**Kick-off: mobile robot for wafer boxes**

Older chip fabs still carry 200 mm wafer boxes by hand. Our dealers want a driverless robot with an arm that fetches boxes, drives to a process tool and sets them on its port. We expect 100 a year. Works cost should stay under 60,000 dollars.

**Boxes.** It carries five, each 246 x 231 x 222 mm and 4 kg when full. Each side has a handle recess 84 mm long at its roof and 8 mm deep. The recess floors are 192 mm apart, and the roof is 108 mm above the box's foot. No box may fall when power fails.

**Ports.** They stand 900 mm above the floor, with the box's centre up to 1,000 mm from the robot's side. A port accepts a box within 3 mm and carries a printed marker.

**Arm.** It lifts 10 kg in its gripper. The tool face is ISO 9409-1-50-4-M6, rated for 120 N, so dealers can fit other tools. The arm is IP54.

**Body.** At most 1,250 x 750 mm without the arm, and 350 kg with boxes, for raised floors. With 10 kg at full sideways reach it must not tip, and nothing may be set down on the floor to steady it.

**Driving.** 1 m/s, over 5 mm steps and up 5 % ramps, in aisles shared with people (ISO 3691-4).

**Supply.** 48 V, 2,300 W for the drives, and three hours between charges.

**Service.** A dealer's technician must be able to change the battery and the gripper with hand tools.

We are machine builders with a frame shop and a small fitting bench. All tooling together may cost 20,000 dollars, and two fitters build the arms.

The designer's answer:

**What the brief asks in numbers**

The hardest load is 10 kg held straight out to the side. The gripper's load sits 378 mm beyond the wrist, so with links of 636 and 558 mm it hangs 1.57 m from the shoulder. That is 10 x 9.81 x 1.57 = 154 N m before the arm's own weight. On the floor, the hard case is one drive wheel in a 5 mm dip.

**Design decisions**

1. **Four boxes on top, one below.** The arm stands on a 305 mm tower in the middle, with two nests side by side at each end. A fifth nest on top would add 236 mm to a body that is 1,134 mm long over its scanner hoods, and three nests abreast would make it 782 mm wide; both break the limits. It goes into an open bay in the cabinet instead. The boxes' tops reach 1,063 mm, so the arm's seat is at 1,088 mm and the shoulder swings over them.

2. **A folding six-axis arm.** An arm that moves only level, on a vertical slide, could also serve the ports. But from the bay to clear above the boxes on top it would need more than 600 mm of guided travel in the tower. A folding arm needs no slide. The farthest port asks for about 980 mm from shoulder to wrist. The bay asks for 944, rising to about 1,130 as its box is lifted by 130 mm and drawn out past the deck. The links give 1,194, so the elbow never quite straightens.

3. **Our own joints, in three sizes.** A complete bought arm would take much of the cost aim, so we buy gears, bearings and motors and make most of the rest. Six joints share one layout: two large, one medium, three small. Strain wave gears give 120:1 in one stage and leave the centre open for cables; a planetary gear would need several stages.

| Joint | Needed with 10 kg (estimate) | Rated: 0.8 x motor torque x 120 |
|---|---|---|
| J2 | about 320 N m | 330 |
| J3 | about 155 N m | 165 |
| J4 | about 48 N m | 48 |

   Each brake drops a pin into a star that is held by friction discs. J2's slips at 420 N m, so a running joint slides to a stop. At full reach a trapped person must push with 420 / 1.57 = 267 N to get free, plus any weight to be lifted; the risk assessment has to settle whether that will do.

4. **Cast links.** An upper arm milled from solid would start as about 45 kg of aluminium. Dies would break the tooling budget. Sand-cast A356 needs only patterns and core boxes, six of each. At mid-length the upper arm is 105 mm across with a 4.5 mm wall; 420 N m over 34,200 mm³ is 12 MPa; even untreated A356 yields only at about 80. Strength therefore doesn't set the wall there; the openings at the joints have still to be worked out.

5. **A gripper that hooks in.** Squeezing the box's smooth sides would hang it on friction. Instead, an 83 mm acetal pad enters each 84 mm recess and reaches 8 mm under its roof. Two racks on one pinion move the jaws 30 mm each, and the pads touch after 28. The motor has a brake, so the jaws stay shut without power. A camera beside the tool face reads the port's marker.

6. **Sprung drive wheels between four castors.** With wheels fixed to the body, the castors would hold a wheel clear of a dip. So each wheel has its own swing arm, pivoted 250 mm behind it, with 9 mm of rise and 13 mm of drop.
   - A 410 N spring gives 410 x 355 / 250 = 582 N at the wheel, and the unit's weight brings that to about 650 N. In a 5 mm dip about 540 N remains.
   - A 5 % ramp asks 340 x 9.81 x 0.05 = 167 N of both wheels together, boxes and ballast included. Each can give 23 N m / 0.07 m = 330 N where grip allows.
   - The 140 mm wheel, raised by 9, still passes under the scanners' slot, whose floor starts at 150.5 mm.

7. **Weight low down.** The chassis is welded steel on a 10 mm floor plate, with the battery just above the wheels. Four ballast bars of 70 mm square steel, 15 kg each, are bolted to that plate before and behind the wheel drives. The plate has no windows under them, which adds another 10 kg. Cabinet skins and decks are aluminium. The cabinet frame is 30 and 40 mm steel tube. Welding pulls it out of true, so the 20 mm arm plate is faced to 19 and drilled afterwards.

8. **Seeing people all round.** Two safety scanners at opposite corners look along a 45 mm slot round the base, and a safety edge runs below it. These stop the motion but leave the power on. Five stop buttons cut the drives' supply through two contactors in series.

9. **Power and cables.** The 48 V, 40 Ah battery holds 1,920 Wh. Two supply cores and a data pair run from joint to joint through 16 and 12 mm tubes, so no cable hangs outside. Each joint has its own drive board.

**How it is made**

- Chassis and frame: laser-cut plate and sawn tube, welded; fitted holes and threads made in jigs.
- Ballast: square steel bar, sawn, tapped and painted.
- Covers: 1.5 mm sheet, laser cut, bent and powder coated. The base's covers and the door are steel, since ledges, hoods or hinges are welded to most of them; the cabinet's other covers are aluminium.
- Links: sand cast round one core, milled and painted.
- Joint flanges, carriers and shafts: turned. Gripper: milled from plate.
- Joint caps and other hollow covers: printed PA12, which needs no mould.
- Bought: gears, bearings, motors, wheel drives, castors, battery, controllers and sensors.

**Assembly and service**

1. Weld, machine and coat the chassis and cabinet frame.
2. Fit castors. Lift the ballast bars in through the opening for the wheel drives, slide them aside and bolt them from below. Then fit each wheel unit from below, then the safety edges.
3. Add skirts, scanners, the wheels' servo drives, top plate and battery.
4. Fit controller and electrical panel, lower the cabinet frame over them, and add the skins.
5. Bolt down the arm's foot, lower the tower cover over it, and add decks and nests.
6. Build the arm outward. Gear and motor close into a cartridge, the housing slides over it, and brake, encoders and board go in from the cap's side. Motors are built on the bench. J1's softer clutch spring gets a dab of paint, since in J2 it would let the arm fall.
7. Fit the gripper as one unit onto its adapter.

The battery slides out sideways behind a magnetic door. With the jaws open, four screws and a plug free the gripper. The tower cover can't come off past the arm, so the electrics are reached through the front door and hatch.

**Check against the brief**

- Five boxes: met.
- Body size: met, 1,134 x 674 mm over the hoods.
- Mass: missed. The sums here take 320 kg, 70 of it ballast against tipping, and 340 with boxes. The drawn sizes give about 140 for the chassis with ballast, 60 for the cabinet frame, 50 for plates and covers, 65 for the body's bought units and 40 for arm and nests: 355, or 375 with boxes against 350. Some 25 kg must come out of frame or ballast; to be weighed.
- Port reach: met, 1,194 mm of links for 980.
- Placing within 3 mm: to be tested.
- 10 kg lift: not shown yet, and to be tested warm. On estimated masses the rated torques just suffice, with no margin at J4 and about 3 % at J2. The arm's parts have to be weighed; J4 and J2 may need stronger motors.
- Tool face: the ISO pattern is met. A full box and the 3 kg gripper put 69 N on it. The gripper with 10 kg puts 128 N on it, which a rating of 120 N would miss by 8. So the face is rated for 130 N, which still covers the dealers' tools. Held 265 mm out, that is 34 N m, or about 490 N on each of two M6 screws, far below the 9 kN or so to which an M6 of class 8.8 is tightened. The gripper still has to be weighed and the tool head load-tested for that.
- No tipping: with the near castors trailing inward, 330 x 9.81 x 0.18 = 583 N m holds against about 320. To be tested. The wheel springs carry part of the weight, though. Without ballast only (260 x 9.81 - 2 x 650) x 0.18 = 225 N m would keep the far castors down, so they would lift and the body would rock. Softer springs would ease that but cost grip. The 70 kg of steel low in the chassis are meant to hold them down instead: (330 x 9.81 - 2 x 650) x 0.18 = 349 N m, at some cost in running time. That is only 9 % above an estimate, and J2's brake can bite with 420 N m, so the far castors may still lift: they must stand wider or the springs be softer.
- Speed: met, 1.2 m/s.
- Steps and ramp: to be tested; wheel travel and pull suffice by the sums above. The ballast rests on the castors, though, so a 5 mm step asks more than the ramp. The two in front carry (340 x 9.81 - 2 x 650) / 2 = 1,018 N, and from a standstill their 75 mm wheels need 0.58 of that to climb it, about 590 N. The drive wheels give 2 x 330 = 660 N, but for 590 they must grip with 0.45 of their load, which has to be measured. At 375 kg the step would ask 690 N and a grip of 0.53; that is beyond the rated pull, but within the motors' short peak of 60 N m a wheel.
- Drives' power: 1,500 W for the arm at its peak plus 2 x 400 W rated for the wheels is 2,300 W: met at the wheels' rated power. Their short peaks would go beyond it, so the controller must cap arm and wheels together at 2,300 W, which costs some acceleration; that cap isn't in the model yet.
- Three hours: allows 640 W on average; to be tested.
- No falling box: to be tested; the pads hook under the roof, and all brakes close without power.
- IP54 and ISO 3691-4: to be tested.
- Battery and gripper change: met with hex keys, for two M6 and four M4 screws.
- Works cost and tooling: not costed; quotes are needed before release. Our own arm, three joint sizes, sand castings, laser-cut sheet and printed caps serve them.
- 100 arms a year: open; each of the two fitters has about a week per arm, and the first build has to be timed.

One more trade-off: the two wheels hold the base against turning with only 2 x 330 x 0.251 = 166 N m, not counting the castors' drag. The controller therefore limits J1 to 150 N m, well below what it could give. When power fails, though, J1's brake bites. With J2's clutch spring it would do so with up to 420 N m, and the base could slew. J1 has no load to hold up, so its clutch has a softer spring, of 115 N instead of 480, and slips at about 100 N m: if uneven disc friction and the gear's own drag add half to that, it is still only 150. How far the arm then swings on has to be tested.

design.py (build123d, millimetres) builds the pieces and their assembly, and ends with product, the parts list, where each made piece names the folder of its shop programs. Its other words: bodies: what moves as one, the first standing still; joins: how the copies of a body hold; joints: a tree, each at 0 in the pose drawn; stops: copies that meet at the end of a range; couples: gears, screws, belts and cables; rolls: how it runs on the floor; springs: their two ends; cables: drawn only; order: each copy with the way it comes from, and how far; show: about six seconds of the product at work; along: threaded on before the wire is fixed; yearly: how many are made in a year; spec: the ratings, loads, sizes and flows of such a product; drives: what moves each axis; tools: tool points with their payload. Part 1 of 6:

FILE: design.py
"""Wafer-box handling robot: a differential-drive base, a cabinet with five nests, a six-axis arm and a two-jaw gripper."""

from math import acos, atan2, cos, degrees, hypot, radians, sin, sqrt
from typing import NamedTuple

from build123d import *


# ---------------------------------------------------------------- body
HALF_L, HALF_W, CORNER_R = 530, 300, 50
SKIN, BEND_R, SEAM = 1.5, 1.5, 1.0
IN_L, IN_W, IN_R = HALF_L - SKIN, HALF_W - SKIN, CORNER_R - SKIN
STRAIGHT_L, STRAIGHT_W = HALF_L - CORNER_R, HALF_W - CORNER_R
BUMPER_Z, BUMPER_OUT, BUMPER_IN = 32, 11, 22
BUMPER_RAIL, BUMPER_FLANGE, SIDE_BUMPER_SCREWS, END_BUMPER_SCREWS, BUMPER_LEG_SCREW = (5, 13), 5, (100, 300), (70, 210), 420
SKIRT_Z, LEDGE_Z, BAND_Z, BASE_TOP = 58, 152, 197, 332
BAY_SILL, BAY_FLOOR, BAY_TOP, BAY_Y = 371, 374, 769, 163
CABINET_TOP, DECK_T = 805, 8
TOWER_X, SHOULDER_Z, ARM_SEAT = 151, 1012, 1088
TOWER_TOP = ARM_SEAT + SKIN
TOWER_Y = HALF_W - (TOWER_TOP - SHOULDER_Z)  # both shoulders slope at 45 degrees
END_SEAM, BATTERY_SEAM = 358, 185

# chassis
FLOOR_T, WALL_T, CASTER_DECK_T, SHELF_T, TOP_PLATE_T = 10, 6, 8, 2.5, 12
FLOOR_TOP, SHELF_TOP, TOP_PLATE_Z = SKIRT_Z + FLOOR_T, BAND_Z + SHELF_T, BASE_TOP - TOP_PLATE_T
CORE_X, CORE_Y, CASTER_DECK_X, END_BAR_X = 445, 215, 295, 500
FILLER_X, FILLER_Y = 424, 196
BALLAST, BALLAST_L, BALLAST_X, BALLAST_SCREW = 70, 390, (169, 97), 120  # keeps the far castors down when the arm reaches out sideways
CASTER_X, CASTER_Y, CASTER_H, CASTER_D, CASTER_TRAIL, CASTER_HOLES, CASTER_WELL = 385, 205, 100, 75, 25, 80, 144
CASTER_DECK_TOP, CASTER_PLATE_Z = CASTER_H + CASTER_DECK_T, CASTER_H - 4.5
WHEEL_D, WHEEL_W, TRACK = 140, 40, 502
AXLE_Z = WHEEL_D / 2
# Each drive hangs on a sprung swing arm of its own, which pivots low and far behind it: pull and braking change a wheel's load by a tenth.
# Either wheel alone rises 9 and drops 13, enough for a 5 mm step and for the foot of a 5 % ramp.
SWING_T, SWING_GAP, SWING = 10, 2, (-2, 3)
SWING_Y = CORE_Y + SWING_GAP
PIVOT_Y = SWING_Y - 1  # the bush's flange lies between arm and lug
PIVOT, PIVOT_D, BUSH_D, PIVOT_BOSS, PIVOT_LUG, BEAM_X = (-250, 38), 16, 18, 17, (40, 60), -195
# Arm, beam and ear form a fork round the lug. The arm's bush alone locates it, between the lug and its screw's head.
# The ear's bush floats on a longer shoulder, which takes up the scatter of the fork's width.
PIVOT_SHOULDER, PIVOT_FLOAT = 12, 2
LONG_SHOULDER = PIVOT_SHOULDER + 2 * PIVOT_FLOAT
LUG_Y, LUG_THREAD = PIVOT_Y - PIVOT_LUG[1], 22
EAR_Y, EAR_LAND, EAR_VENT = LUG_Y - (LONG_SHOULDER + SWING_T) / 2, 5, 10
SWING_STOP, STOP_HEAD = (-110, 90), 13
# 410 N a spring puts 650 N on a drive wheel. The wheels then grip with their rated torque, which is all that their brakes give,
# and hold 190 N m about the upright; the controller ramps J1 at 150 N m or less.
SPRING_X, SPRING_Z, SPRING_D, SPRING_WIRE, SPRING_COILS, SPRING_FITTED, SPRING_FREE = 105, 70, 34, 4, 9, 72, 110
SEAT_W, SEAT_T, SEAT_POCKET = 42, 10, 4
DRIVE_FLANGE, DRIVE_PILOT, DRIVE_CIRCLE, HUB_CIRCLE = 96, 64, 80, 40
PILLAR_D, PILLARS = 20, [(sx * x, sy * y) for x, y in ((215, 200), (430, 120)) for sx in (1, -1) for sy in (1, -1)]
BATTERY, BATTERY_RAIL = (296, 420, 112), 20
BATTERY_EAR = (BATTERY[0] + BATTERY_RAIL) / 2 + 1
SERVO_DRIVE_X, HUB_X, CABLE_HOLE = 300, 390, 32
POWER_WAY, SIGNAL_WAY, SIDE_WAY, END_WAY = (235, -110), (360, 130), (235, 125), (80, 130)
BATTERY_WAY, REAR_WAY, BATTERY_SLOT, REAR_SLOT = (65, -226), 240, (60, 36), (170, 46)
CLINCH_HOLE, SKIN_HOLE = 5.4, 4  # for an M4 clinch nut; for an M3 screw, with room for the frame's scatter

# sensors and controls in the base
SCANNER, SCANNER_W, SCANNER_HOLES = (455, -227), 92, 72
HOOD_W, HOOD_OUT, HOOD_Z, HOOD_H, HOOD_T = 84, 37, 228, 96, 3
HOOD_WINDOW, HOOD_WINDOW_Z, SIDE_HOOD, END_HOOD = (80, 87), 275, -250, -42
SONAR_D, SONAR_Z, SONAR_X, SONAR_Y = 18, 292, 458, 228
LIGHT_Z, LIGHT_H, LIGHT_LEG = 216, 10, 42
GRIP, GRIP_X, GRIP_Z = (28, 74), 140, 257
SWITCH, SIDE_SWITCH, END_SWITCH, SWITCH_Z = 28, 227, 35, 292
PORT_FLAP, PORT_FLAP_AT = (32, 14), (326, 245)
EYE, EYE_Z, SIDE_EYE, END_EYE = (24, 16), 118, 330, 162
DEPTH_CAMERA, DEPTH_CAMERA_Z = (88, 26), 127
LOW_STOP_X, STOP_HOLE = 277, 22.3
NOTCH, NOTCH_TOP = 90, 95
SKIRT_SCREW_Z, BAND_SCREW_Z = 64, 326
SIDE_SKIRT_SCREWS, SIDE_BAND_SCREWS, END_SCREW_X, END_SCREW_Y = (55, 345), (197, 345), 370, 166
MAGNET_X, MAGNET, DOOR_LEDGE = 120, (8, 4), (260, 15, 4)

# cabinet frame
TUBE, TUBE_WALL, POST, POST_WALL, PAD_T, CHEEK_T, ARM_PLATE_T = 30, 3, 40, 3, 6, 3, 19
FRAME_Z = BASE_TOP + PAD_T
RAIL_Z = (FRAME_Z + TUBE / 2, CABINET_TOP - TUBE / 2)
POST_OUT, POST_TOP, RISER_Y, ARM_PLATE_Y = TOWER_X - CHEEK_T, 1000, 140, 190
POST_X, POST_Y, RAIL_X, RAIL_Y = POST_OUT - POST / 2, IN_W - POST / 2, IN_L - TUBE / 2, IN_W - TUBE / 2
PAD, PADS = (40, 70), [(sx * x, sy) for x in (POST_X, 400) for sx in (1, -1) for sy in (1, -1)]
PAD_BOLT_Y = IN_W - PAD[1] + 12
DECK_SCREW_X = (200, 465)

# cabinet skins
POST_SCREW_X, RAIL_SCREWS, END_RAIL_SCREWS, MID_SCREW_Z = 132, (167, 308, 449), (-222, -40, 140, 178), 571.5
TOWER_SCREW_Z, LINER_SCREW_Z, LINER_SCREW_Y = (816, 989), (392, MID_SCREW_Z, 753), 286
TOWER_SIDE_SCREWS, TOWER_BORDER = [(s * y, z) for y, z in ((284, 827), (284, 922), (135, 1070)) for s in (1, -1)] + [(0, 1070)], 7
DOOR_Z, DOOR_H, DOOR_W, DOOR_GAP, HINGE_IN, HINGE_Z = 568, 376, 200, 2, 8, (430, 706)
DOOR_STOP, DOOR_STOP_OFF = (15, 10, 110), 128
HATCH_X, HATCH_W, HATCH_GAP, HATCH_SCREW_IN = -290, 240, 1, 9
VENT_W, VENT_PITCH = 6, 14
HATCH_VENT, HATCH_VENT_Z, DOOR_VENT, DOOR_VENT_Z = (102, 7), 567, (84, 5), 694
PULL, PULL_Z = (91, 38), 702
LATCH, LATCH_X, CAM_Z, LATCH_CUT, LATCH_SCREW = (26, 104), -68, 540, (18, 72), 44
FAN, FAN_T, FAN_FRAME, FAN_STUD = 80, 25, (110, 116, 6), (90, 106)
BUTTON_PITCH, BUTTON_Z, BUTTON_HOLE = 38, 976, 19.2
RECESS, RECESS_Z, RECESS_DEPTH = (98, 95), 892, 30
SCREEN, LAMP_Y, LAMP_D, LAMP_H = (176, 90), -154, 74, 41
CABLE_HOOD, CABLE_HOOD_SCREW = (84, 205, 66), (24, 165)
ANTENNA_Y, BAY_SCREW_GRID = 142, (262, 310)
PANEL, PANEL_Y, PANEL_T, DIN_Z = (232, 420), -90, 2, (415, 558, 708)
CONTROLLER, CONTROLLER_X, COMPUTER, COMPUTER_Y = (260, 380, 230), -335, (130, 150, 70), 140
ARM_PLUG, ARM_PLUG_X, ARM_PLUG_THREAD = (28, 45), 90, (23, 10)  # M23 x 1

# nests and wafer boxes
NEST, NEST_T, NEST_RIM, NEST_SCREW = 236, 20, 38, 92
NEST_X, NEST_Y, BAY_NEST_Y = 334, 163, -66
BLOCK, BLOCK_H, BLOCK_FLOOR, BLOCK_WALL, BLOCK_STEP, BLOCK_LEAD = 42, 25, 8, 11, 8, 7
KEY_PEG, KEY_PEG_AT, KEY_PEG_SEAT = (8, 40), (-105.5, 70), 15  # under the box's round back; a box that is turned stands high on them
BOX_HALF, BOX_H, BOX_FALL, BOX_RIM = 111, 213, 12, (122, 72, 20, 50)  # rim: height behind, height in front, where it falls from and to
CLIP_Y, HANDLE_Z, HANDLE_Y, HANDLE_X = 89, 108, 96, (-62, 22)  # the handle recess in each side: its roof, its floor, its ends

# ---------------------------------------------------------------- arm
SHOULDER_H, UPPER_ARM, FOREARM, WRIST_OFFSET, WRIST_DROP, TOOL_REACH = 165, 636, 558, 156, 106, 113
J2_POSE, J3_POSE = 38.3, 94.6
GAP = 1


class JointSize(NamedTuple):
    """A joint module along +z, from the output face of its housing to the top of its cap. The limb leaves toward +x."""

    d: float
    wall: float
    length: float
    seam: tuple  # housing's slanted end below the cap's top: at the limb, opposite
    cap_rim: tuple  # the cap's rim, likewise
    bore: float  # outside of output bearing and circular spline
    bearing_z: float
    bearing_w: float
    race: float
    hub: float  # the inner ring's foot, between the flange's screws
    pilot: float
    cup_d: float
    cup_z: float
    cup_boss: float
    gear_end: float
    wave_w: float
    flange_t: float
    rib_t: float
    carrier_d: float
    stator_d: float
    stator_l: float
    rotor_d: float
    ball: tuple  # rotor bearing: bore, outside, width, outside of the inner ring
    tube: tuple  # outside, bore
    star_r: float
    clutch: tuple  # outside of the friction discs, the circlip's groove, the spring's force in N
    pin_d: float
    post_r: float
    port_t: float
    gear_screws: tuple  # thread, count, circle, length
    cup_screws: tuple
    ring_screws: tuple
    port_screws: tuple
    carrier_screw: tuple  # thread, length
    gear_dowel: tuple  # diameter, length
    port_dowel: tuple
    terminal: float  # the hole under the screw of a supply terminal
    lead: float  # outside of a motor's lead
    phases: tuple  # the motor's leads: distance from the axis, pitch

    @property
    def bearing_end(self): return self.bearing_z + self.bearing_w
    @property
    def seat(self): return self.gear_end + self.flange_t
    @property
    def rib_end(self): return self.seat + self.rib_t
    @property
    def front_ball(self): return self.gear_end + 2
    @property
    def stator_z(self): return self.front_ball + self.ball[2] + 2
    @property
    def rear_ball(self): return self.stator_z + self.stator_l + 1
    @property
    def shield_z(self): return self.rear_ball + 2
    @property
    def shield_top(self): return self.shield_z + SHIELD_T
    @property
    def pin_z(self): return self.shield_top + self.pin_d / 2 + 0.8
    @property
    def star_z(self): return self.pin_z - STAR_T / 2
    @property
    def neck_z(self): return self.star_z - DISC_T - 0.8
    @property
    def clip_z(self): return self.star_z + STAR_T + DISC_T
    @property
    def shaft_top(self): return self.board_z - READ_GAP
    @property
    def standoff(self): return self.pin_d / 2 + 9
    @property
    def board_z(self): return self.shield_top + self.standoff
    @property
    def board_top(self): return self.board_z + BOARD_T
    @property
    def tube_end(self): return self.board_top + READ_GAP + CODE_RING_T
    @property
    def port_d(self): return self.bore - 2
    @property
    def ring_bore(self): return self.cup_d + 2
    @property
    def spigot(self): return self.bore - 3
    @property
    def throat(self): return self.port_screws[2] - 3 * self.port_screws[0]
    @property
    def shaft_end(self): return self.ball[0] - 1
    @property
    def shaft_flat(self): return self.shaft_end / 2 - 0.8
    @property
    def shaft_mid(self): return self.ball[0] + 3
    @property
    def stock(self): return 2.5 if self.d > 100 else 2
    @property
    def lane(self): return (self.carrier_d + 1 + self.d - 2 * self.wall) / 4


LARGE = JointSize(d=146, wall=5, length=150, seam=(13, 62), cap_rim=(10, 55), bore=134, bearing_z=6, bearing_w=15, race=104, hub=103, pilot=34,
                  cup_d=82, cup_z=6, cup_boss=9, gear_end=50, wave_w=11, flange_t=6, rib_t=10, carrier_d=108, stator_d=94, stator_l=42, rotor_d=56,
                  ball=(25, 37, 7, 28.8), tube=(19, 16), star_r=26, clutch=(34, 22.9, 480), pin_d=6, post_r=62, port_t=10,
                  gear_screws=(5, 12, 122, 55), cup_screws=(8, 6, 56, 25), ring_screws=(5, 8, 94, 30), port_screws=(6, 8, 116, 20),
                  carrier_screw=(4, 45), gear_dowel=(5, 45), port_dowel=(6, 16), terminal=4.3, lead=3, phases=(34, 7))
MEDIUM = JointSize(d=120, wall=4, length=132, seam=(12, 72), cap_rim=(9, 62), bore=110, bearing_z=5, bearing_w=12, race=84, hub=83, pilot=28,
                   cup_d=64, cup_z=3, cup_boss=7, gear_end=40, wave_w=9, flange_t=5, rib_t=8, carrier_d=88, stator_d=76, stator_l=28, rotor_d=45,
                   ball=(25, 37, 7, 28.8), tube=(19, 16), star_r=26, clutch=(34, 22.9, 280), pin_d=6, post_r=50, port_t=10,
                   gear_screws=(4, 8, 100, 45), cup_screws=(6, 8, 44, 20), ring_screws=(4, 8, 75, 25), port_screws=(5, 8, 94, 20),
                   carrier_screw=(4, 35), gear_dowel=(4, 40), port_dowel=(5, 16), terminal=4.3, lead=2.4, phases=(29, 7))
SMALL = JointSize(d=84, wall=4, length=98, seam=(8.5, 48), cap_rim=(5.5, 40), bore=76, bearing_z=4, bearing_w=10, race=58, hub=55, pilot=20,
                  cup_d=43, cup_z=1, cup_boss=5, gear_end=31, wave_w=7, flange_t=4, rib_t=6, carrier_d=60, stator_d=50, stator_l=18, rotor_d=30,
                  ball=(20, 32, 7, 23.8), tube=(14, 12), star_r=17.5, clutch=(25.5, 18, 100), pin_d=4, post_r=33, port_t=8,
                  gear_screws=(3, 6, 68, 35), cup_screws=(4, 8, 29, 14), ring_screws=(3, 6, 50, 20), port_screws=(4, 6, 63, 16),
                  carrier_screw=(3, 25), gear_dowel=(3, 30), port_dowel=(4, 12), terminal=3.2, lead=1.5, phases=(21, 5.5))
SHIELD_T, BOARD_T, CABLE_PLATE_T, CAP_WALL, CAP_BOSS, SPLINE_LIP = 8, 1.6, 1, 2.5, 6.4, 1.5
STAR_T, DISC_T, CLIP_T, BRAKE_STROKE, READ_GAP, CODE_RING_T = 2, 1, 1.2, 4, 2.5, 3.5
GASKET_T, GASKET_FITTED, LIP_PRESS = 2, 1.35, 0.5
PRESS, CENTRE, BOND, SLIP = 0.03, 0.04, 0.05, 0.06  # on the diameter
J1_LENGTH, SHOULDER_FRONT, SHOULDER_PORT = 170, 75, 90
J1_CLUTCH = 115  # its clutch spring's force in N: J1 slips before the base slews
WRIST_FRONT, WRIST_1_PORT = 47, 53
WRIST_2_PORT = WRIST_DROP - WRIST_FRONT - GAP
FOOT_D, FOOT_H, FOOT_CIRCLE, FOOT_BASE, FOOT_POCKET = 198, SHOULDER_H - SHOULDER_FRONT - GAP, 166, 12, 40
FOOT_DOWEL = (8, 20)
ELBOW_SHIFT, ELBOW_END, ELBOW_SPIGOT, ELBOW_BORE = 1, 75, (74, 40), 58
# x along the link, half width, lowest and highest z
UPPER_ARM_ROWS = [(10, 71.5, 3, 134), (50, 71, 3, 134), (90, 68, 3, 132), (130, 62, 4, 126), (170, 56.5, 6, 119), (220, 53.5, 8, 115), (280, 52.5, 9, 114),
                  (350, 52.5, 9, 114), (420, 52.5, 9, 114), (480, 53.5, 8, 115), (530, 55, 7, 116), (580, 57, 5, 116), (626, 58.5, 4, 116)]
FOREARM_ROWS = [(8, 40.5, 3, 84), (50, 39.5, 3, 83), (100, 38, 5, 81), (160, 37.5, 7, 82), (230, 37.5, 10, 85), (300, 38, 13, 89), (370, 39.5, 14, 93),
                (430, 42, 14, 98), (FOREARM - ELBOW_END, 43.5, 13.5, 100.5)]
ARM_WALL, UPPER_ARM_BLEND, FOREARM_BLEND = 4.5, 10, 6
# the elbow's round sections: inner point x and z, radius, tilt
ELBOW_ROWS = [(60, 0, 60, 0), (62, -1.2, 59.5, 15), (65, -2, 55.5, 35), (69, -2.5, 48.5, 60), (ELBOW_END, -2.5, 43.5, 90)]
HEAD_L, HEAD_BARREL = TOOL_REACH - WRIST_FRONT - GAP, 41
TOOL_D, TOOL_CIRCLE, TOOL_PILOT = 63, 50, 31.5  # ISO 9409-1-50-4-M6
CAMERA_DROP, CAMERA, CAMERA_Z, CAMERA_SCREW_Z, CAMERA_HOLE = 69, (66, 54), (3, -106), (-18, -34), 7
CAMERA_FLAT, CAMERA_KEY_D, CAMERA_KEYS = (22.5, -48), 11, [(33, -36, 90), (29.5, -13, 65)]  # the flat's height and start; each key's y, z and tilt

# gripper: z out of the tool face, y along the jaws' travel, x upward
ADAPTER_T, CASE, CASE_L, CASE_WALL = 8, (60, 76), 59, (4, 12)
CASE_UP, GUIDE_UP = 2, 11
GUIDE_Z, GUIDE_T, GUIDE_W = ADAPTER_T + CASE_L, 8, 156
GUIDE_TOP = GUIDE_Z + GUIDE_T
CASE_SCREWS = [(GUIDE_UP + s * x, s * 32) for x in (11, -3) for s in (1, -1)]
CASE_DOWEL, CASE_DOWEL_AT, KEY_NOTCH = (4, 12), (-16, 32), (-7.5, 15.5, 7)
CASE_SLOT, CASE_SLOT_AT, CASE_SEAM, CASE_SEAM_Z = (32, 4, 1.5), (24, 32), (2, 0.5), 55
RAIL_UP, CARRIAGE, JAW_STROKE, CARRIAGE_Y = -26, (20, 40, 10), 30, 52  # MGN9H; each jaw rides on both rails
JAW_Z, JAW_T, JAW_H, JAW_OUT = GUIDE_TOP + CARRIAGE[2], 12, 76, 170
FINGER_T, FINGER_L, FINGER_SCREW, FINGER_HOLES = 14, 216, 30, (60, 130, 200)
JAW_PAD, PAD_LEAD, PAD_AT, PAD_SCREW, PAD_GRIP = (20, 32, HANDLE_X[1] - HANDLE_X[0] - 1), 3, 168, 28, 8
PINION_D, GRIP_MOTOR_X, GRIP_MOTOR_W, GRIP_MOTOR_L, GRIP_MOTOR_CIRCLE, GRIP_PLUG = 16, (-33, 15), 34, 46, 24, 4

CLEARANCE = {2.5: 2.9, 3: 3.4, 4: 4.5, 5: 5.5, 6: 6.6, 8: 9, 10: 11, 12: 13.5}
PITCH = {2: 0.4, 2.5: 0.45, 3: 0.5, 4: 0.7, 5: 0.8, 6: 1.0, 8: 1.25, 10: 1.5, 12: 1.75}
COUNTERSINK = {3: 6.8, 4: 9}
CAP_HEAD = {2.5: 4.5, 3: 5.5, 4: 7, 5: 8.5, 6: 10, 8: 13, 10: 16}


# ---------------------------------------------------------------- places
def frame(origin, x, z):
    return Plane(origin, x_dir=x, z_dir=z).location


def circle(count, d, z=0, start=None):
    """Places on a pitch circle, half a step off +x unless start is given."""
    start = 180 / count if start is None else start
    return [Rot(0, 0, start + 360 * k / count) * Pos(d / 2, 0, z) for k in range(count)]


def polar(r, angle):
    return Vector(r * cos(radians(angle)), r * sin(radians(angle)))


def grid(dx, dy, z=0):
    return [Pos(sx * dx / 2, sy * dy / 2, z) for sx in (1, -1) for sy in (1, -1)]


def each(outer, inner):
    return [a * b for a in outer for b in inner]


def on(face, spots, out=0):
    return [face * Pos(u, v, out) for u, v in spots]


def both(*values):
    return [s * v for v in values for s in (1, -1)]


HERE, TURN, FLIP = Location(), Rot(0, 0, 180), Rot(180, 0, 0)
TWICE = [HERE, TURN]  # the base's covers are the same from both ends
# the four outer faces: u runs to the right as seen from outside, v is the height
FRONT, END = frame((0, -HALF_W, 0), (1, 0, 0), (0, -1, 0)), frame((HALF_L, 0, 0), (0, 1, 0), (1, 0, 0))
BACK, LEFT = TURN * FRONT, TURN * END
SLOPE = frame((0, -(HALF_W + TOWER_Y) / 2, (SHOULDER_Z + TOWER_TOP) / 2), (1, 0, 0), (0, -1, 1))
UNDER_SKIN = [Pos(0, 0, -SKIN)]

UPPER_WAY = Vector(sin(radians(J2_POSE)), 0, cos(radians(J2_POSE)))
FORE_WAY = Vector(sin(radians(J2_POSE + J3_POSE)), 0, cos(radians(J2_POSE + J3_POSE)))
J1 = frame((0, 0, ARM_SEAT + FOOT_H + GAP), (0, -1, 0), (0, 0, 1))
J2 = frame((0, -SHOULDER_PORT - GAP, ARM_SEAT + SHOULDER_H), UPPER_WAY, (0, -1, 0))
ELBOW_IN_ARM = Pos(UPPER_ARM, 0, ELBOW_SHIFT) * TURN
J3 = J2 * ELBOW_IN_ARM
WRIST = J3.position + FORE_WAY * FOREARM
J4 = frame((WRIST.X, -WRIST_OFFSET + WRIST_1_PORT + GAP, WRIST.Z), -FORE_WAY, (0, 1, 0))
J5 = frame((WRIST.X, -WRIST_OFFSET, WRIST.Z - WRIST_FRONT), (0, 1, 0), (0, 0, 1))
J6 = frame((WRIST.X - WRIST_FRONT, -WRIST_OFFSET, WRIST.Z - WRIST_DROP), (0, 0, 1), (1, 0, 0))


def port(front, reach):
    """The face of a housing's side port, which the neighbouring joint's output flange is screwed to."""
    return frame((reach, 0, front), (0, 0, 1), (1, 0, 0))


# each joint's output side, clocked as the link that it is screwed to
OUT1, OUT2 = Pos(J1.position), J1 * port(SHOULDER_FRONT, SHOULDER_PORT + GAP)
OUT3 = frame(J3.position, FORE_WAY, (0, -1, 0))
OUT4, OUT5, OUT6 = J5 * port(WRIST_FRONT, WRIST_1_PORT + GAP), J6 * port(WRIST_FRONT, WRIST_2_PORT + GAP), J6
PORT_FACE = Pos(0, 0, -GAP)
OUTPUT = {LARGE: [OUT1, OUT2], MEDIUM: [OUT3], SMALL: [OUT4, OUT5, OUT6]}
HEAD = OUT6 * PORT_FACE
TOOL_FACE = Pos(0, 0, -HEAD_L) * FLIP
TOOL = HEAD * TOOL_FACE
GUIDE = TOOL * Pos(GUIDE_UP, 0, 0)
JAWS = [GUIDE, GUIDE * TURN]


# ---------------------------------------------------------------- features that many pieces share
UPRIGHT = (Align.CENTER, Align.CENTER, Align.MIN)


def slab(xs, ys, zs, mode=Mode.ADD):
    add(Solid.make_box(abs(xs[1] - xs[0]), abs(ys[1] - ys[0]), abs(zs[1] - zs[0]), Plane((min(xs), min(ys), min(zs)))), mode=mode)


def rod(d, z0, z1, at=HERE):
    return Solid.make_cylinder(d / 2, abs(z1 - z0), Plane((0, 0, min(z0, z1)))).moved(at)


def polygon(points, plane=Plane.XY):
    """A face through the points; a third number breaks that corner with a 45 degree chamfer."""
    corners = []
    for before, here, after in zip(points[-1:] + points[:-1], points, points[1:] + points[:1]):
        p = Vector(here[:2])
        corners += [p + (Vector(q[:2]) - p).normalized() * here[2] for q in (before, after)] if len(here) > 2 else [p]
    if sum(a.X * b.Y - b.X * a.Y for a, b in zip(corners, corners[1:] + corners[:1])) < 0:
        corners.reverse()
    return plane * Face(Wire.make_polygon(corners))


def half_section(points):
    """The face to revolve about z, from (diameter, z) or (diameter, z, chamfer)."""
    return polygon([(p[0] / 2, *p[1:]) for p in points], Plane.XZ)


def bent(points, plane, t=SKIN):
    """The section of a bent sheet. It lies to the left of the points (u, v), or (u, v, inner radius) at a bend."""
    sides = ([], [])
    spots = [Vector(p[:2]) for p in points]
    ways = [(b - a).normalized() for a, b in zip(spots, spots[1:])]
    left = lambda w: Vector(-w.Y, w.X)
    for edges, off in zip(sides, (0, t)):
        last = spots[0] + left(ways[0]) * off
        for p, (_, _, r), a, b in zip(spots[1:], points[1:-1], ways, ways[1:]):
            hand = 1 if a.cross(b).Z > 0 else -1
            out = r + t if hand > 0 else r
            centre = p + (left(a) + left(b)) * (hand * out / (1 + a.dot(b)))
            start, mid, stop = (centre - left(w) * (hand * out - off) for w in (a, (a + b).normalized(), b))
            edges += [Edge.make_line(last, start), Edge.make_three_point_arc(start, mid, stop)]
            last = stop
        edges.append(Edge.make_line(last, spots[-1] + left(ways[-1]) * off))
    ends = [Edge.make_line(spots[k], spots[k] + left(ways[k]) * t) for k in (0, -1)]
    return plane * Face(Wire(sides[0] + sides[1] + ends))


def holes(places, d, depth, bore=None, sink=None, ream=False, point=False):
    """Drilled holes down each place's -z; bore: a counterbore's diameter and depth; sink: a 90 degree countersink's diameter; ream: a fit."""
    mouth = [(bore[0], 0), (bore[0], -bore[1]), (d, -bore[1])] if bore else [(sink, 0), (d, (d - sink) / 2)] if sink else [(d, 0)]
    tool = Solid.revolve(half_section([(0, 0), *mouth, (d, -depth), (0, -depth - 0.3 * d * point)]), 360, Axis.Z)
    add([tool.moved(p) for p in places], mode=Mode.SUBTRACT)


def tapped(places, m, depth, blind=False):
    """Metric coarse threads down each place's -z; a blind one is drilled two pitches deeper."""
    core, floor = m - PITCH[m], -depth - 2 * PITCH[m]
    bottom = [(core, -depth), (core, floor), (0, floor)] if blind else [(0, -depth)]
    tool = Solid.revolve(half_section([(0, 0), (m, 0), (m, -depth), *bottom]), 360, Axis.Z)
    add([tool.moved(p) for p in places], mode=Mode.SUBTRACT)


def make_ring(outside, bore, z0, z1):
    with BuildPart() as ring:
        revolve(half_section([(bore, z0), (outside, z0), (outside, z1), (bore, z1)]), Axis.Z)
    return ring.part


def make_screw(standard, m, length):
    lead = min(0.12 * m, 0.6)
    shank = [(0, -length), (0.2 * m, -length), (m, 0.8 * m - length)] if standard == "TAPPING" else [(0, -length), (m, -length, lead)]
    cap = CAP_HEAD.get(m)
    top, head = {"ISO4762": (m, [(m, 0), (cap, 0), (cap, m, m / 10)]),
                 "ISO7380": (0.55 * m, [(m, 0), (1.9 * m, 0), (1.9 * m, 0.08 * m), (1.7 * m, 0.22 * m), (0.8 * m, 0.55 * m)]),
                 "TAPPING": (0.83 * m, [(m, 0), (1.9 * m, 0), (1.9 * m, 0.48 * m), (1.25 * m, 0.83 * m)]),
                 "ISO10642": (0, [(m, -0.62 * m), (2.24 * m, 0)])}[standard]
    with BuildPart() as screw:
        revolve(half_section(shank + head + [(0, top)]), Axis.Z)
        with BuildSketch(Plane.XY.offset(top)):
            RegularPolygon(0.38 * m, 6)
        extrude(amount=-0.4 * m, mode=Mode.SUBTRACT)
    return screw.part


def make_dowel(d, length):
    with BuildPart() as dowel:
        revolve(half_section([(0, 0), (d, 0, d / 10), (d, length, d / 10), (0, length)]), Axis.Z)
    return dowel.part


def make_sleeve(hole, wall, length):
    """A soft liner for a cable's hole, pushed in down -z."""
    return make_ring(hole + 0.2, hole - 2 * wall, -length, 0)


def make_clinch_nut():
    with BuildPart() as nut:
        revolve(half_section([(4, -0.9), (CLINCH_HOLE, -0.9), (CLINCH_HOLE, 0), (7.9, 0), (7.9, 2), (4, 2)]), Axis.Z)
    return nut.part


def make_nut(m, flats, height):
    with BuildPart() as nut:
        with BuildSketch():
            RegularPolygon(flats / 2, 6, major_radius=False)
            Circle(m / 2, mode=Mode.SUBTRACT)
        extrude(amount=height)
    return nut.part


# ================================================================ the arm's castings
def slant(j, length, drop):
    """One of the slanted faces at a joint's cap."""
    slope = (drop[1] - drop[0]) / j.d
    return Plane((0, 0, length - (drop[0] + drop[1]) / 2), x_dir=(1, 0, slope), z_dir=(-slope, 0, 1))


def above(j, length, drop, lift=0):
    return Solid.make_cylinder(j.d, j.d, slant(j, length, drop).offset(lift))


def barrel_ends(j):
    """What lies beyond a barrel's output face and beyond its cap's seat."""
    return [rod(2 * j.d, -j.d, 0), above(j, j.length, j.seam)]


def barrel_room(j, length, stock=0):
    """The seat of gear and motor carrier, the rib that they are screwed to, and the room behind it."""
    bore, eye, inside = j.bore - 2 * stock, j.carrier_d + 2 - 2 * stock, j.d - 2 * j.wall
    mouth = [(bore, -1)] if stock else [(bore + 1, -1), (bore + 1, 0), (bore, 0.5)]
    land = [(eye, j.rib_end + j.stock)] if stock else [(eye, j.rib_end), (inside - 2, j.rib_end), (inside - 2, j.rib_end + j.stock)]
    steps = [(0, -1), *mouth, (bore, j.seat - stock), (eye, j.seat - stock), *land, (inside, j.rib_end + j.stock), (inside, length), (0, length)]
    return Solid.revolve(half_section(steps), 360, Axis.Z).moved(TURN)


def rib(j):
    """The rib goes on across the mouth of the limb, as cast."""
    return rod(j.d - 3, j.seat - j.stock, j.rib_end + j.stock, TURN)


def neck(j, front, reach):
    return Solid.make_cone(j.d / 2 - 2, j.d / 2, reach, Plane((0, 0, front), x_dir=(0, 0, -1), z_dir=(1, 0, 0)))


def neck_room(j, front, reach):
    return rod(j.throat, -reach + j.d / 8, 1, port(front, reach)).cut(rib(j))


def port_seat(j):
    """The recess that centres an output flange."""
    return Solid.revolve(half_section([(0, 0), (j.port_d + 1, 0), (j.port_d, -0.5), (j.port_d, -j.port_t), (0, -j.port_t)]), 360, Axis.Z)


def port_dowel(j, z):
    """Clocks an output flange in the link that it is screwed to."""
    return circle(*j.port_screws[1:3], z, start=0)[2]


def port_holes(j, at):
    (m, count, d, length), (dowel, dowel_l) = j.port_screws, j.port_dowel
    tapped(each([at], circle(count, d, -j.port_t)), m, length - j.port_t + 1.5 * PITCH[m], blind=True)
    holes([at * port_dowel(j, -j.port_t)], dowel, dowel_l / 2 + 1, ream=True, point=True)


def gear_dowel(j, z):
    """Keeps the screw holes of bearing, spline, carrier and rib in line."""
    return Pos(-j.gear_screws[2] / 2, 0, z)


def gear_holes(j, at=HERE):
    m, count, d, _ = j.gear_screws
    holes(each([at], circle(count, d, j.rib_end)), CLEARANCE[m], j.rib_t + 1)
    holes([at * gear_dowel(j, j.rib_end)], j.gear_dowel[0] + 0.2, j.rib_t + 1)


def limb(rows, wall=0):
    ovals = [Edge.make_ellipse((z1 - z0) / 2 - wall, half - wall, Plane((x, 0, (z0 + z1) / 2), x_dir=(0, 0, -1), z_dir=(1, 0, 0))) for x, half, z0, z1 in rows]
    return Solid.make_loft([Wire([oval]) for oval in ovals])


def blended(rows, joints, radius):
    """A limb and its barrels, blended where they meet; the barrels are left too long."""
    joined = limb(rows).fuse(*(rod(j.d, -20, j.length + 20, at * TURN) for j, at in joints))
    return joined.fillet(radius, [e for e in joined.edges() if e.geom_type == GeomType.BSPLINE and 1 < e.bounding_box().size.X < LARGE.d])


def tee(j, length, front, reach):
    """Barrel and neck, blended where they meet."""
    joined = rod(j.d, -j.d, length + j.d, TURN).fuse(neck(j, front, reach))
    crease = [e for e in joined.edges() if e.geom_type == GeomType.BSPLINE]
    return joined.fillet(j.d / 30, crease).cut(rod(2 * j.d, -2 * j.d, 0), Solid.make_box(4 * j.d, 4 * j.d, 2 * j.d, Plane((-2 * j.d, -2 * j.d, length))))


def make_housing(j, length, front, reach):
    with BuildPart() as housing:
        add(tee(j, length, front, reach))
        add(above(j, length, j.seam), mode=Mode.SUBTRACT)
        add(neck_room(j, front, reach), mode=Mode.SUBTRACT)
        add(barrel_room(j, length), mode=Mode.SUBTRACT)
        add(port_seat(j).moved(port(front, reach)), mode=Mode.SUBTRACT)
        gear_holes(j)
        port_holes(j, port(front, reach))
    return housing.part


SHOULDER_HOUSING = (LARGE, J1_LENGTH, SHOULDER_FRONT, SHOULDER_PORT)
WRIST_1_HOUSING = (SMALL, SMALL.length, WRIST_FRONT, WRIST_1_PORT)
WRIST_2_HOUSING = (SMALL, SMALL.length, WRIST_FRONT, WRIST_2_PORT)
UPPER_ARM_JOINTS = [(LARGE, HERE), (MEDIUM, ELBOW_IN_ARM)]


def upper_arm_room():
    return limb(UPPER_ARM_ROWS, ARM_WALL).cut(*(rib(j).moved(at) for j, at in UPPER_ARM_JOINTS))


def make_upper_arm():
    with BuildPart() as arm:
        add(blended(UPPER_ARM_ROWS, UPPER_ARM_JOINTS, UPPER_ARM_BLEND))
        add([end.moved(at) for j, at in UPPER_ARM_JOINTS for end in barrel_ends(j)], mode=Mode.SUBTRACT)
        add(upper_arm_room(), mode=Mode.SUBTRACT)
        for j, at in UPPER_ARM_JOINTS:
            add(barrel_room(j, j.length).moved(at), mode=Mode.SUBTRACT)
            gear_holes(j, at)
    return arm.part


FOREARM_END = frame((FOREARM_ROWS[-1][0], 0, sum(FOREARM_ROWS[-1][2:]) / 2), (0, 0, 1), (1, 0, 0))
SOCKET_D, SOCKET_DEPTH, SPIGOT_D = ELBOW_SPIGOT[0], ELBOW_SPIGOT[1] + 1, ELBOW_SPIGOT[0] - 0.15
SOCKET_MOUTH, ELBOW_R, ELBOW_DOWEL = FOREARM_END * Rot(0, 180, 0), ELBOW_ROWS[-1][2], (8, 12)


def round_spigot(angles, r):
    """Places half way along the elbow's spigot, with z outward."""
    return [Rot(0, 0, angle) * frame((r, 0, ELBOW_SPIGOT[1] / 2), (0, 0, 1), (1, 0, 0)) for angle in angles]


# A dowel sets J4 parallel to J3, and three screws hold the forearm on beside the epoxy; all on the far side or underneath
ELBOW_DOWEL_ANGLE, ELBOW_SCREW_ANGLES = [180], [90, 135, 225]


def forearm_room():
    """The hollow of the tube; it narrows to leave metal for the elbow's socket."""
    collar = rod(2 * SMALL.d, -SOCKET_DEPTH - 8, 5, FOREARM_END)
    return limb(FOREARM_ROWS, ARM_WALL).cut(rib(SMALL), collar).fuse(rod(SOCKET_D - 7, -SOCKET_DEPTH - 10, 1, FOREARM_END))


def make_forearm():
    with BuildPart() as arm:
        add(blended(FOREARM_ROWS, [(SMALL, HERE)], FOREARM_BLEND))
        add(barrel_ends(SMALL), mode=Mode.SUBTRACT)
        add(forearm_room(), mode=Mode.SUBTRACT)
        add(barrel_room(SMALL, SMALL.length), mode=Mode.SUBTRACT)
        socket = half_section([(0, 0), (SOCKET_D + 1, 0), (SOCKET_D, 0.5), (SOCKET_D, SOCKET_DEPTH), (0, SOCKET_DEPTH)])
        add(Solid.revolve(socket, 360, Axis.Z).moved(SOCKET_MOUTH), mode=Mode.SUBTRACT)
        gear_holes(SMALL)
        outside, wall = ELBOW_R + 1, ELBOW_R + 2 - SOCKET_D / 2
        holes(each([SOCKET_MOUTH], round_spigot(ELBOW_DOWEL_ANGLE, outside)), ELBOW_DOWEL[0], wall, ream=True)
        holes(each([SOCKET_MOUTH], round_spigot(ELBOW_SCREW_ANGLES, outside)), CLEARANCE[5], wall, sink=15.2)
    return arm.part


ELBOW_MOUTH = frame((ELBOW_END, 0, ELBOW_ROWS[-1][1] - ELBOW_ROWS[-1][2]), (0, 0, 1), (1, 0, 0))


def elbow_bend(wall=0):
    rounds = []
    for x, z, r, tilt in ELBOW_ROWS:
        across = Vector(cos(radians(tilt)), 0, sin(radians(tilt)))
        rounds.append(Wire([Edge.make_circle(r - wall, Plane(Vector(x, 0, z) - across * r, x_dir=across, z_dir=(across.Z, 0, -across.X)))]))
    return Solid.make_loft(rounds)


def elbow_room():
    ring = rod(2 * MEDIUM.d, -26, 1)  # takes the flange's threads
    collar = rod(2 * MEDIUM.d, -10, 5, ELBOW_MOUTH)
    return elbow_bend(ARM_WALL + 0.5).cut(ring, collar).fuse(rod(MEDIUM.throat, -30, 1), rod(ELBOW_BORE, -18, ELBOW_SPIGOT[1] + 1, ELBOW_MOUTH))


def make_elbow():
    with BuildPart() as elbow:
        add(elbow_bend())
        spigot = half_section([(0, -1), (SPIGOT_D, -1), (SPIGOT_D, ELBOW_SPIGOT[1], 1), (0, ELBOW_SPIGOT[1])])
        add(Solid.revolve(spigot, 360, Axis.Z).moved(ELBOW_MOUTH))
        add(elbow_room(), mode=Mode.SUBTRACT)
        add(port_seat(MEDIUM), mode=Mode.SUBTRACT)
        port_holes(MEDIUM, HERE)
        wall = (SPIGOT_D - ELBOW_BORE) / 2
        holes(each([ELBOW_MOUTH], round_spigot(ELBOW_DOWEL_ANGLE, SPIGOT_D / 2)), ELBOW_DOWEL[0], wall + 1, ream=True)
        tapped(each([ELBOW_MOUTH], round_spigot(ELBOW_SCREW_ANGLES, SPIGOT_D / 2)), 5, wall + 0.5)
    return elbow.part


FOOT_BOLTS, FOOT_DOWELS = circle(4, FOOT_CIRCLE, FOOT_BASE), circle(2, FOOT_CIRCLE, start=0)


def foot_profile():
    j, top = LARGE, FOOT_H
    return [(j.throat, 0, 1), (FOOT_D, 0, 0.5), (FOOT_D, 8), (184, 15), (166, 42), (j.d + 2, 72), (j.d, 73), (j.d, top, 0.5),
            (j.port_d, top, 0.5), (j.port_d, top - j.port_t), (j.throat, top - j.port_t, 0.5)]


def foot_pockets():
    with BuildSketch(Plane.XY.offset(FOOT_BASE)) as pockets:
        with PolarLocations(LARGE.d / 2 + 1.5, 4, 45):
            RectangleRounded(FOOT_POCKET, FOOT_POCKET, 10.5, align=(Align.MIN, Align.CENTER))
    return pockets.sketch


def make_foot():
    with BuildPart() as foot:
        revolve(half_section(foot_profile()), Axis.Z)
        extrude(foot_pockets(), FOOT_H, mode=Mode.SUBTRACT)
        holes(FOOT_BOLTS, CLEARANCE[10], FOOT_BASE)
        holes(each(FOOT_DOWELS, [FLIP]), FOOT_DOWEL[0], FOOT_DOWEL[1] / 2 + 1, ream=True, point=True)
        port_holes(LARGE, Pos(0, 0, FOOT_H))
    return foot.part


def head_profile():
    j = SMALL
    return [(j.port_d, 0, 0.5), (j.d, 0, 0.5), (j.d, -HEAD_BARREL, 2), (TOOL_D, -HEAD_BARREL), (TOOL_D, -HEAD_L, 0.5), (TOOL_PILOT, -HEAD_L, 0.5),
            (TOOL_PILOT, 6 - HEAD_L), (j.tube[0], 6 - HEAD_L), (j.tube[0], 18 - HEAD_L), (j.throat, 18 - HEAD_L), (j.throat, -j.port_t), (j.port_d, -j.port_t)]


def head_side(angle, z):
    return Rot(0, 0, angle) * frame((SMALL.d / 2, 0, z), (0, 0, 1), (1, 0, 0))


HEAD_BUTTON, HEAD_BUTTON_L, CAMERA_CABLE_Z = head_side(90, -26), 24, sum(CAMERA_SCREW_Z) / 2
TOOL_DOWEL = Pos(TOOL_CIRCLE / 2, 0, 0)


def make_head():
    with BuildPart() as head:
        revolve(half_section(head_profile()), Axis.Z)
        port_holes(SMALL, HERE)
        tapped(each([TOOL_FACE], circle(4, TOOL_CIRCLE)), 6, 10, blind=True)
        holes([TOOL_FACE * TOOL_DOWEL], 6, 8, ream=True, point=True)
        holes([HEAD_BUTTON], 10, 18)
        holes([head_side(180, CAMERA_CABLE_Z)], CAMERA_HOLE, 18)
        tapped([head_side(180, z) for z in CAMERA_SCREW_Z], 3, 8, blind=True)
    return head.part


CAMERA_AXIS = Pos(-CAMERA_DROP, 0, 0)
CAMERA_SCREWS = [head_side(180, z) * Pos(0, 0, 6) for z in CAMERA_SCREW_Z]

CAMERA_BUTTONS = each([CAMERA_AXIS], [Pos(0, s * y, z) * Rot(-s * tilt, 0, 0) for y, z, tilt in CAMERA_KEYS for s in (1, -1)] + [Pos(0, 0, CAMERA_Z[0])])


def over_camera_flat(wall=0):
    (flat, start), nose = CAMERA_FLAT, CAMERA_Z[1] - 5
    return Solid.make_box(20, CAMERA[0], start + wall - nose, Plane((flat - wall - CAMERA_DROP, -CAMERA[0] / 2, nose)))


def camera_body(wall=0):
    (wide, high), (tail, nose) = CAMERA, CAMERA_Z
    rows = [(tail - wall, 0.25), (tail - 3 - wall / 2, 0.5), (tail - 9, 0.74), (tail - 18, 0.92), (tail - 30, 1), (tail - 48, 1), (tail - 68, 0.97), (tail - 88, 0.94), (nose - wall, 0.9)]
    body = Solid.make_loft([Wire([Edge.make_ellipse(high / 2 * f - wall, wide / 2 * f - wall, Plane((-CAMERA_DROP, 0, z)))]) for z, f in rows])
    return body.cut(over_camera_flat(wall))


def make_camera_shell():
    with BuildPart() as shell:
        add(camera_body())
        with BuildSketch(Plane.YZ.offset(-30)):
            with Locations((0, CAMERA_CABLE_Z + 2)):
                RectangleRounded(44, 32, 8)
        extrude(amount=-28)
        add(rod(SMALL.d, 5, -HEAD_L), mode=Mode.SUBTRACT)  # saddle
        add(camera_body(CAP_WALL), mode=Mode.SUBTRACT)
        for place in CAMERA_SCREWS:
            add(rod(9, -5, 0, place))
            add([rod(CLEARANCE[3], -10, 0, place), rod(6.5, 0, 60, place)], mode=Mode.SUBTRACT)
        add(rod(CAMERA_HOLE, -2, 20, head_side(180, CAMERA_CABLE_Z)), mode=Mode.SUBTRACT)
        add([rod(CAMERA_KEY_D, -1.5, 0.8, place) for place in CAMERA_BUTTONS])  # the keys are plain pads
    return shell.part


def make_camera():
    (wide, high), nose = CAMERA, CAMERA_Z[1]
    with BuildPart() as camera:
        with BuildSketch(Plane((-CAMERA_DROP, 0, nose))):
            Ellipse(0.45 * high, 0.45 * wide)
        extrude(amount=-2)
        add(over_camera_flat(), mode=Mode.SUBTRACT)
        add(rod(20, nose - 3, nose - 2, CAMERA_AXIS))
        add(rod(30, nose, nose + 30, CAMERA_AXIS))
        slab((-CAMERA_DROP - 14.5, -CAMERA_DROP + 14.5), (-14.5, 14.5), (nose + 30, nose + 58))
    return camera.part


def make_head_button():
    with BuildPart() as button:
        revolve(half_section([(0, -HEAD_BUTTON_L), (10 - BOND, -HEAD_BUTTON_L), (10 - BOND, 0.6), (7, 0.6), (7, 1.2), (0, 1.2)]), Axis.Z)
    return button.part


def make_cable_hood():
    """Covers the antenna behind the foot, and lets its signal through."""
    wide, reach, high = CABLE_HOOD
    start = FOOT_D / 2 - 30
    with BuildPart() as hood:
        extrude(polygon([(start, 0), (reach, 0), (reach - 6, 24), (reach - 42, high - 2), (start, high)], Plane.YZ), wide / 2, both=True)
        fillet([e for e in hood.edges() if e.center().Z > 1 and e.center().Y > start + 1], 8)
        extrude(polygon([(start - 1, -1), (reach - 4, -1), (reach - 10, 22), (reach - 45, high - 6), (start - 1, high - 4)], Plane.YZ), wide / 2 - 4, both=True, mode=Mode.SUBTRACT)
        for x in both(CABLE_HOOD_SCREW[0]):
            add(rod(10, 0, high - 9, Pos(x, CABLE_HOOD_SCREW[1])))
            add(rod(3.1, 0, 14, Pos(x, CABLE_HOOD_SCREW[1])), mode=Mode.SUBTRACT)
        add(Solid.revolve(half_section([(0, -SKIN)] + [(p[0] + 1.5, p[1] - SKIN) for p in foot_profile()[1:7]] + [(0, 73)]), 360, Axis.Z), mode=Mode.SUBTRACT)
    return hood.part


# ================================================================ a joint's pieces
def cap_posts(j, z):
    return circle(4, 2 * j.post_r, z)


def shield_screws(j):
    return circle(3, (j.carrier_d + j.stator_d) / 2, j.shield_top, start=10)


def brake_screws(j, z=0):
    return [Pos(-j.star_r - 7.5, y, j.shield_top + z) for y in both(10)]


def motor_leads(j, z):
    return [Pos(k * j.phases[1], j.phases[0], z) for k in (-1, 0, 1)]


def lead_hole(j):
    return round(0.7 * j.lead, 1)


def brake_leads(j, z):
    return [Pos(-2 * j.phases[1], j.phases[0] + y, z) for y in both(1.2)]


def carrier_screws(j, z):
    """They close gear and motor into one cartridge before the housing goes over it."""
    return circle(2, j.carrier_d + 2.7 * j.carrier_screw[0], z, start=360 / j.gear_screws[1])


def ring_screws(j, z):
    return circle(*j.ring_screws[1:3], z, start=0)


def make_cap(j):
    """Drawn about the top of the cap."""
    deep, inset, round_r = j.cap_rim[1], j.d / 45, j.d / 22
    with BuildPart() as cap:
        revolve(half_section([(0, -deep - 1), (j.d, -deep - 1), (j.d - inset, 0), (0, 0)]), Axis.Z)
        fillet(cap.edges().sort_by(Axis.Z)[-1], round_r)
        inside = j.d - 2 * CAP_WALL
        revolve(half_section([(0, -deep - 1), (inside, -deep - 1), (inside - inset, -CAP_WALL, round_r / 2), (0, -CAP_WALL)]), Axis.Z, mode=Mode.SUBTRACT)
        add(above(j, 0, j.cap_rim), mode=Mode.INTERSECT)
        add([rod(9, -CAP_BOSS, -CAP_WALL + 0.3, p) for p in cap_posts(j, 0)])
        for p in cap_posts(j, 0):
            add([rod(CLEARANCE[3], -CAP_BOSS, 0, p), rod(6.4, -3.4, 1, p)], mode=Mode.SUBTRACT)
    return cap.part


def make_cap_ring(j):
    with BuildPart() as ring:
        revolve(half_section([(j.d - 2 * j.wall, -j.d), (j.d, -j.d), (j.d, 0), (j.d - 2 * j.wall, 0)]), Axis.Z)
        add(above(j, 0, j.seam, GASKET_FITTED), mode=Mode.INTERSECT)
        add(above(j, 0, j.cap_rim), mode=Mode.SUBTRACT)
    return ring.part


def make_gasket(j):
    """Drawn at its free thickness; the cap's screws squeeze it by a third."""
    stretch = 1 / slant(j, 0, j.seam).z_dir.Z
    with BuildPart() as gasket:
        with BuildSketch():
            for r, mode in ((j.d / 2 - 0.3, Mode.ADD), (j.d / 2 - j.wall + 0.3, Mode.SUBTRACT)):
                Ellipse(r * stretch, r, mode=mode)
        extrude(amount=GASKET_T)
    return gasket.part


def gasket_place(j, length):
    face = slant(j, length, j.seam)
    return face.location * Pos(GASKET_FITTED / 2 * face.x_dir.Z / face.z_dir.Z, 0, (GASKET_FITTED - GASKET_T) / 2)


def flange_profile(j):
    """One step centres the bearing's inner ring, the next the flexspline."""
    back, seat, pilot = -GAP - j.port_t, j.ring_bore - CENTRE, j.pilot - CENTRE
    socket, mouth, pilot_end = j.tube[0] + BOND, j.tube[0] - 1 + BOND, j.cup_z + j.cup_boss - 1
    return [(mouth, back, 0.5), (j.port_d - SLIP, back, 0.6), (j.port_d - SLIP, -GAP, 0.3), (seat, -GAP), (seat, j.cup_z, 0.4), (pilot, j.cup_z),
            (pilot, pilot_end, 0.5), (socket, pilot_end, 0.4), (socket, back + 3), (mouth, back + 3)]


def make_output_flange(j):
    with BuildPart() as flange:
        revolve(half_section(flange_profile(j)), Axis.Z)
        m, count, d, _ = j.port_screws
        holes(circle(count, d, -GAP), CLEARANCE[m], j.port_t)
        holes([port_dowel(j, -GAP)], j.port_dowel[0], j.port_t, ream=True)
        tapped(ring_screws(j, -GAP), j.ring_screws[0], j.port_t)
        m, count, d, _ = j.cup_screws
        tapped(circle(count, d, j.cup_z, start=0), m, j.cup_z + GAP + j.port_t)
    return flange.part


def tube_span(j):
    return 3 - GAP - j.port_t, j.tube_end


TUBE_FLAT, RING_CLOCK = (0.4, 4), Rot(0, 0, 135)  # the flat's depth and length; it is turned to where a key passes over the housing's rim


def make_output_tube(j):
    with BuildPart() as tube:
        add(make_ring(*j.tube, *tube_span(j)))
        slab((j.tube[0] / 2 - TUBE_FLAT[0], j.d), (-j.d, j.d), (j.tube_end - TUBE_FLAT[1], j.length), Mode.SUBTRACT)  # for the code ring's screw
    return tube.part


def make_tube_bush(j):
    """Keeps the twisting cables off the flange's edge."""
    bore, back = j.tube[0] - 3, -GAP - j.port_t
    with BuildPart() as bush:
        revolve(half_section([(bore, back - 1, 0.5), (bore + 8, back - 1), (bore + 8, back), (bore + 2, back), (bore + 2, back + 3), (bore, back + 3)]), Axis.Z)
    return bush.part


def make_output_seal(j):
    """The lip is drawn free; the housing's bore bends it in."""
    with BuildPart() as seal:
        inside, top = j.bore - 4.6, j.bearing_z - 1
        revolve(half_section([(inside, -GAP), (j.port_d - 1, -GAP), (j.port_d - 1, 1), (j.bore + LIP_PRESS, top - 0.8), (j.bore + LIP_PRESS, top), (inside, top)]), Axis.Z)
    return seal.part


def make_roller_outer(j):
    with BuildPart() as ring:
        outside, spigot, mid, step = j.bore - SLIP, j.spigot - CENTRE, j.bearing_z + j.bearing_w / 2, j.bearing_end - SPLINE_LIP - 0.1
        revolve(half_section([(j.race + 0.08, j.bearing_z), (outside, j.bearing_z, 0.4), (outside, step), (spigot, step), (spigot, j.bearing_end, 0.3), (j.race + 0.08, j.bearing_end),
                              (j.race + 0.08, mid + 2.5), (j.race + 5.08, mid), (j.race + 0.08, mid - 2.5)]), Axis.Z)
        m, count, d, _ = j.gear_screws
        tapped(circle(count, d, j.bearing_end), m, j.bearing_w)
        tapped(carrier_screws(j, j.bearing_end), j.carrier_screw[0], j.bearing_w)
        holes([gear_dowel(j, j.bearing_end)], j.gear_dowel[0], DOWEL_SEAT)
    return ring.part


DOWEL_SEAT = 5


def make_roller_inner(j):
    """The inner ring, round the flexspline's cup, with the row of rollers drawn as its ridge."""
    with BuildPart() as ring:
        mid = j.bearing_z + j.bearing_w / 2
        revolve(half_section([(j.ring_bore, -GAP, 0.3), (j.hub, -GAP), (j.hub, j.bearing_z), (j.race, j.bearing_z), (j.race, mid - 2.5), (j.race + 5, mid), (j.race, mid + 2.5),
                              (j.race, j.bearing_end), (j.ring_bore, j.bearing_end)]), Axis.Z)
        holes(ring_screws(j, j.bearing_end), CLEARANCE[j.ring_screws[0]], j.bearing_end + GAP)
    return ring.part


def make_flexspline(j):
    with BuildPart() as cup:
        floor, lip = j.cup_z + j.cup_boss, j.gear_end - 0.5
        revolve(half_section([(j.pilot, j.cup_z, 0.3), (j.cup_d, j.cup_z, 0.6), (j.cup_d, lip), (j.cup_d - 1.6, lip), (j.cup_d - 1.6, floor), (j.pilot, floor)]), Axis.Z)
        m, count, d, _ = j.cup_screws
        holes(circle(count, d, floor, start=0), CLEARANCE[m], j.cup_boss)
    return cup.part


def make_circular_spline(j):
    """Its lips centre it on the bearing, and the carrier on it."""
    with BuildPart() as spline:
        teeth, outside, long = j.gear_end - j.wave_w, j.bore - SLIP, j.gear_end - j.bearing_end
        low, high = j.bearing_end - SPLINE_LIP, j.gear_end + SPLINE_LIP
        revolve(half_section([(j.race + 3, j.bearing_end), (j.spigot, j.bearing_end), (j.spigot, low), (outside, low), (outside, high, 0.5), (j.spigot, high), (j.spigot, j.gear_end),
                              (j.cup_d + 0.3, j.gear_end), (j.cup_d + 0.3, teeth), (j.race + 3, teeth)]), Axis.Z)
        m, count, d, _ = j.gear_screws
        holes(circle(count, d, j.gear_end), CLEARANCE[m], long)
        holes(carrier_screws(j, j.gear_end), CLEARANCE[j.carrier_screw[0]], long)
        holes([gear_dowel(j, j.gear_end)], j.gear_dowel[0] + 0.1, long)
    return spline.part


def make_wave_generator(j):
    return make_ring(j.cup_d - 1.9, j.shaft_end, j.gear_end - j.wave_w, j.gear_end - 1)


def carrier_profile(j):
    ball_end, spigot, step = j.front_ball + j.ball[2], j.spigot - CENTRE, j.gear_end + SPLINE_LIP + 0.1
    return [(j.ball[1] - 3, j.gear_end), (spigot, j.gear_end, 0.3), (spigot, step), (j.bore - SLIP, step), (j.bore - SLIP, j.seat, 0.6), (j.carrier_d, j.seat), (j.carrier_d, j.shield_z, 0.5),
            (j.stator_d, j.shield_z, 0.4), (j.stator_d, j.stator_z), (j.stator_d - 4, j.stator_z), (j.stator_d - 4, ball_end), (j.ball[1], ball_end, 0.4),
            (j.ball[1], j.front_ball), (j.ball[1] - 3, j.front_ball)]


def make_carrier(j):
    with BuildPart() as carrier:
        revolve(half_section(carrier_profile(j)), Axis.Z)
        m, count, d, _ = j.gear_screws
        holes([p * FLIP for p in circle(count, d, j.gear_end)], CLEARANCE[m], j.flange_t)
        holes([gear_dowel(j, j.gear_end) * FLIP], j.gear_dowel[0] + 0.1, j.flange_t)
        holes(carrier_screws(j, j.seat), CLEARANCE[j.carrier_screw[0]], j.flange_t, sink=COUNTERSINK[j.carrier_screw[0]])
        tapped([p * Pos(0, 0, -SHIELD_T) for p in shield_screws(j)], 2.5, 7, blind=True)
    return carrier.part


def make_stator(j):
    with BuildPart() as stator:
        z0, z1, outside, bore = j.stator_z, j.stator_z + j.stator_l, j.stator_d - BOND, j.rotor_d + 0.5
        revolve(half_section([(bore, z0 + 3), (bore + 3, z0 + 3), (bore + 3, z0), (outside, z0, 0.5), (outside, z1 - 3), (outside - 3, z1 - 3), (outside - 3, z1),
                              (bore + 3, z1), (bore + 3, z1 - 3), (bore, z1 - 3)]), Axis.Z)
    return stator.part


def make_rotor(j):
    return make_ring(j.rotor_d - 0.5, j.shaft_mid + BOND, j.stator_z + 2, j.stator_z + j.stator_l - 2)


def shaft_profile(j):
    z0, z1, bore = j.gear_end - j.wave_w, j.shaft_top, j.tube[0] + 1
    end, tail, seat, ball_end = j.shaft_end + PRESS, j.shaft_end - CENTRE, j.ball[0] + 0.01, j.front_ball + j.ball[2]
    return [(bore, z0), (end, z0, 0.4), (end, j.gear_end - 1), (seat, j.gear_end - 1, 0.2), (seat, ball_end), (j.shaft_mid, ball_end, 0.3), (j.shaft_mid, j.rear_ball, 0.3),
            (seat, j.rear_ball), (seat, j.neck_z, 0.2), (tail, j.neck_z), (tail, z1, 0.4), (bore, z1)]


def clip_groove(j):
    """DIN 471: diameter, from and to."""
    return j.clutch[1], j.clip_z - 0.1, j.clip_z + CLIP_T


def make_rotor_shaft(j):
    with BuildPart() as shaft:
        revolve(half_section(shaft_profile(j)), Axis.Z)
        add(make_ring(j.d, *clip_groove(j)), mode=Mode.SUBTRACT)
        for s in (1, -1):
            slab((s * j.shaft_flat, s * j.d), (-j.d, j.d), (j.neck_z, j.length), Mode.SUBTRACT)  # drive the friction discs
    return shaft.part


def make_ball_inner(j):
    return make_ring(j.ball[3], j.ball[0], 0, j.ball[2])


def make_ball_outer(j):
    return make_ring(j.ball[1], j.ball[3] + 0.1, 0, j.ball[2])


def ball_places(j):
    return [Pos(0, 0, j.front_ball), Pos(0, 0, j.rear_ball)]
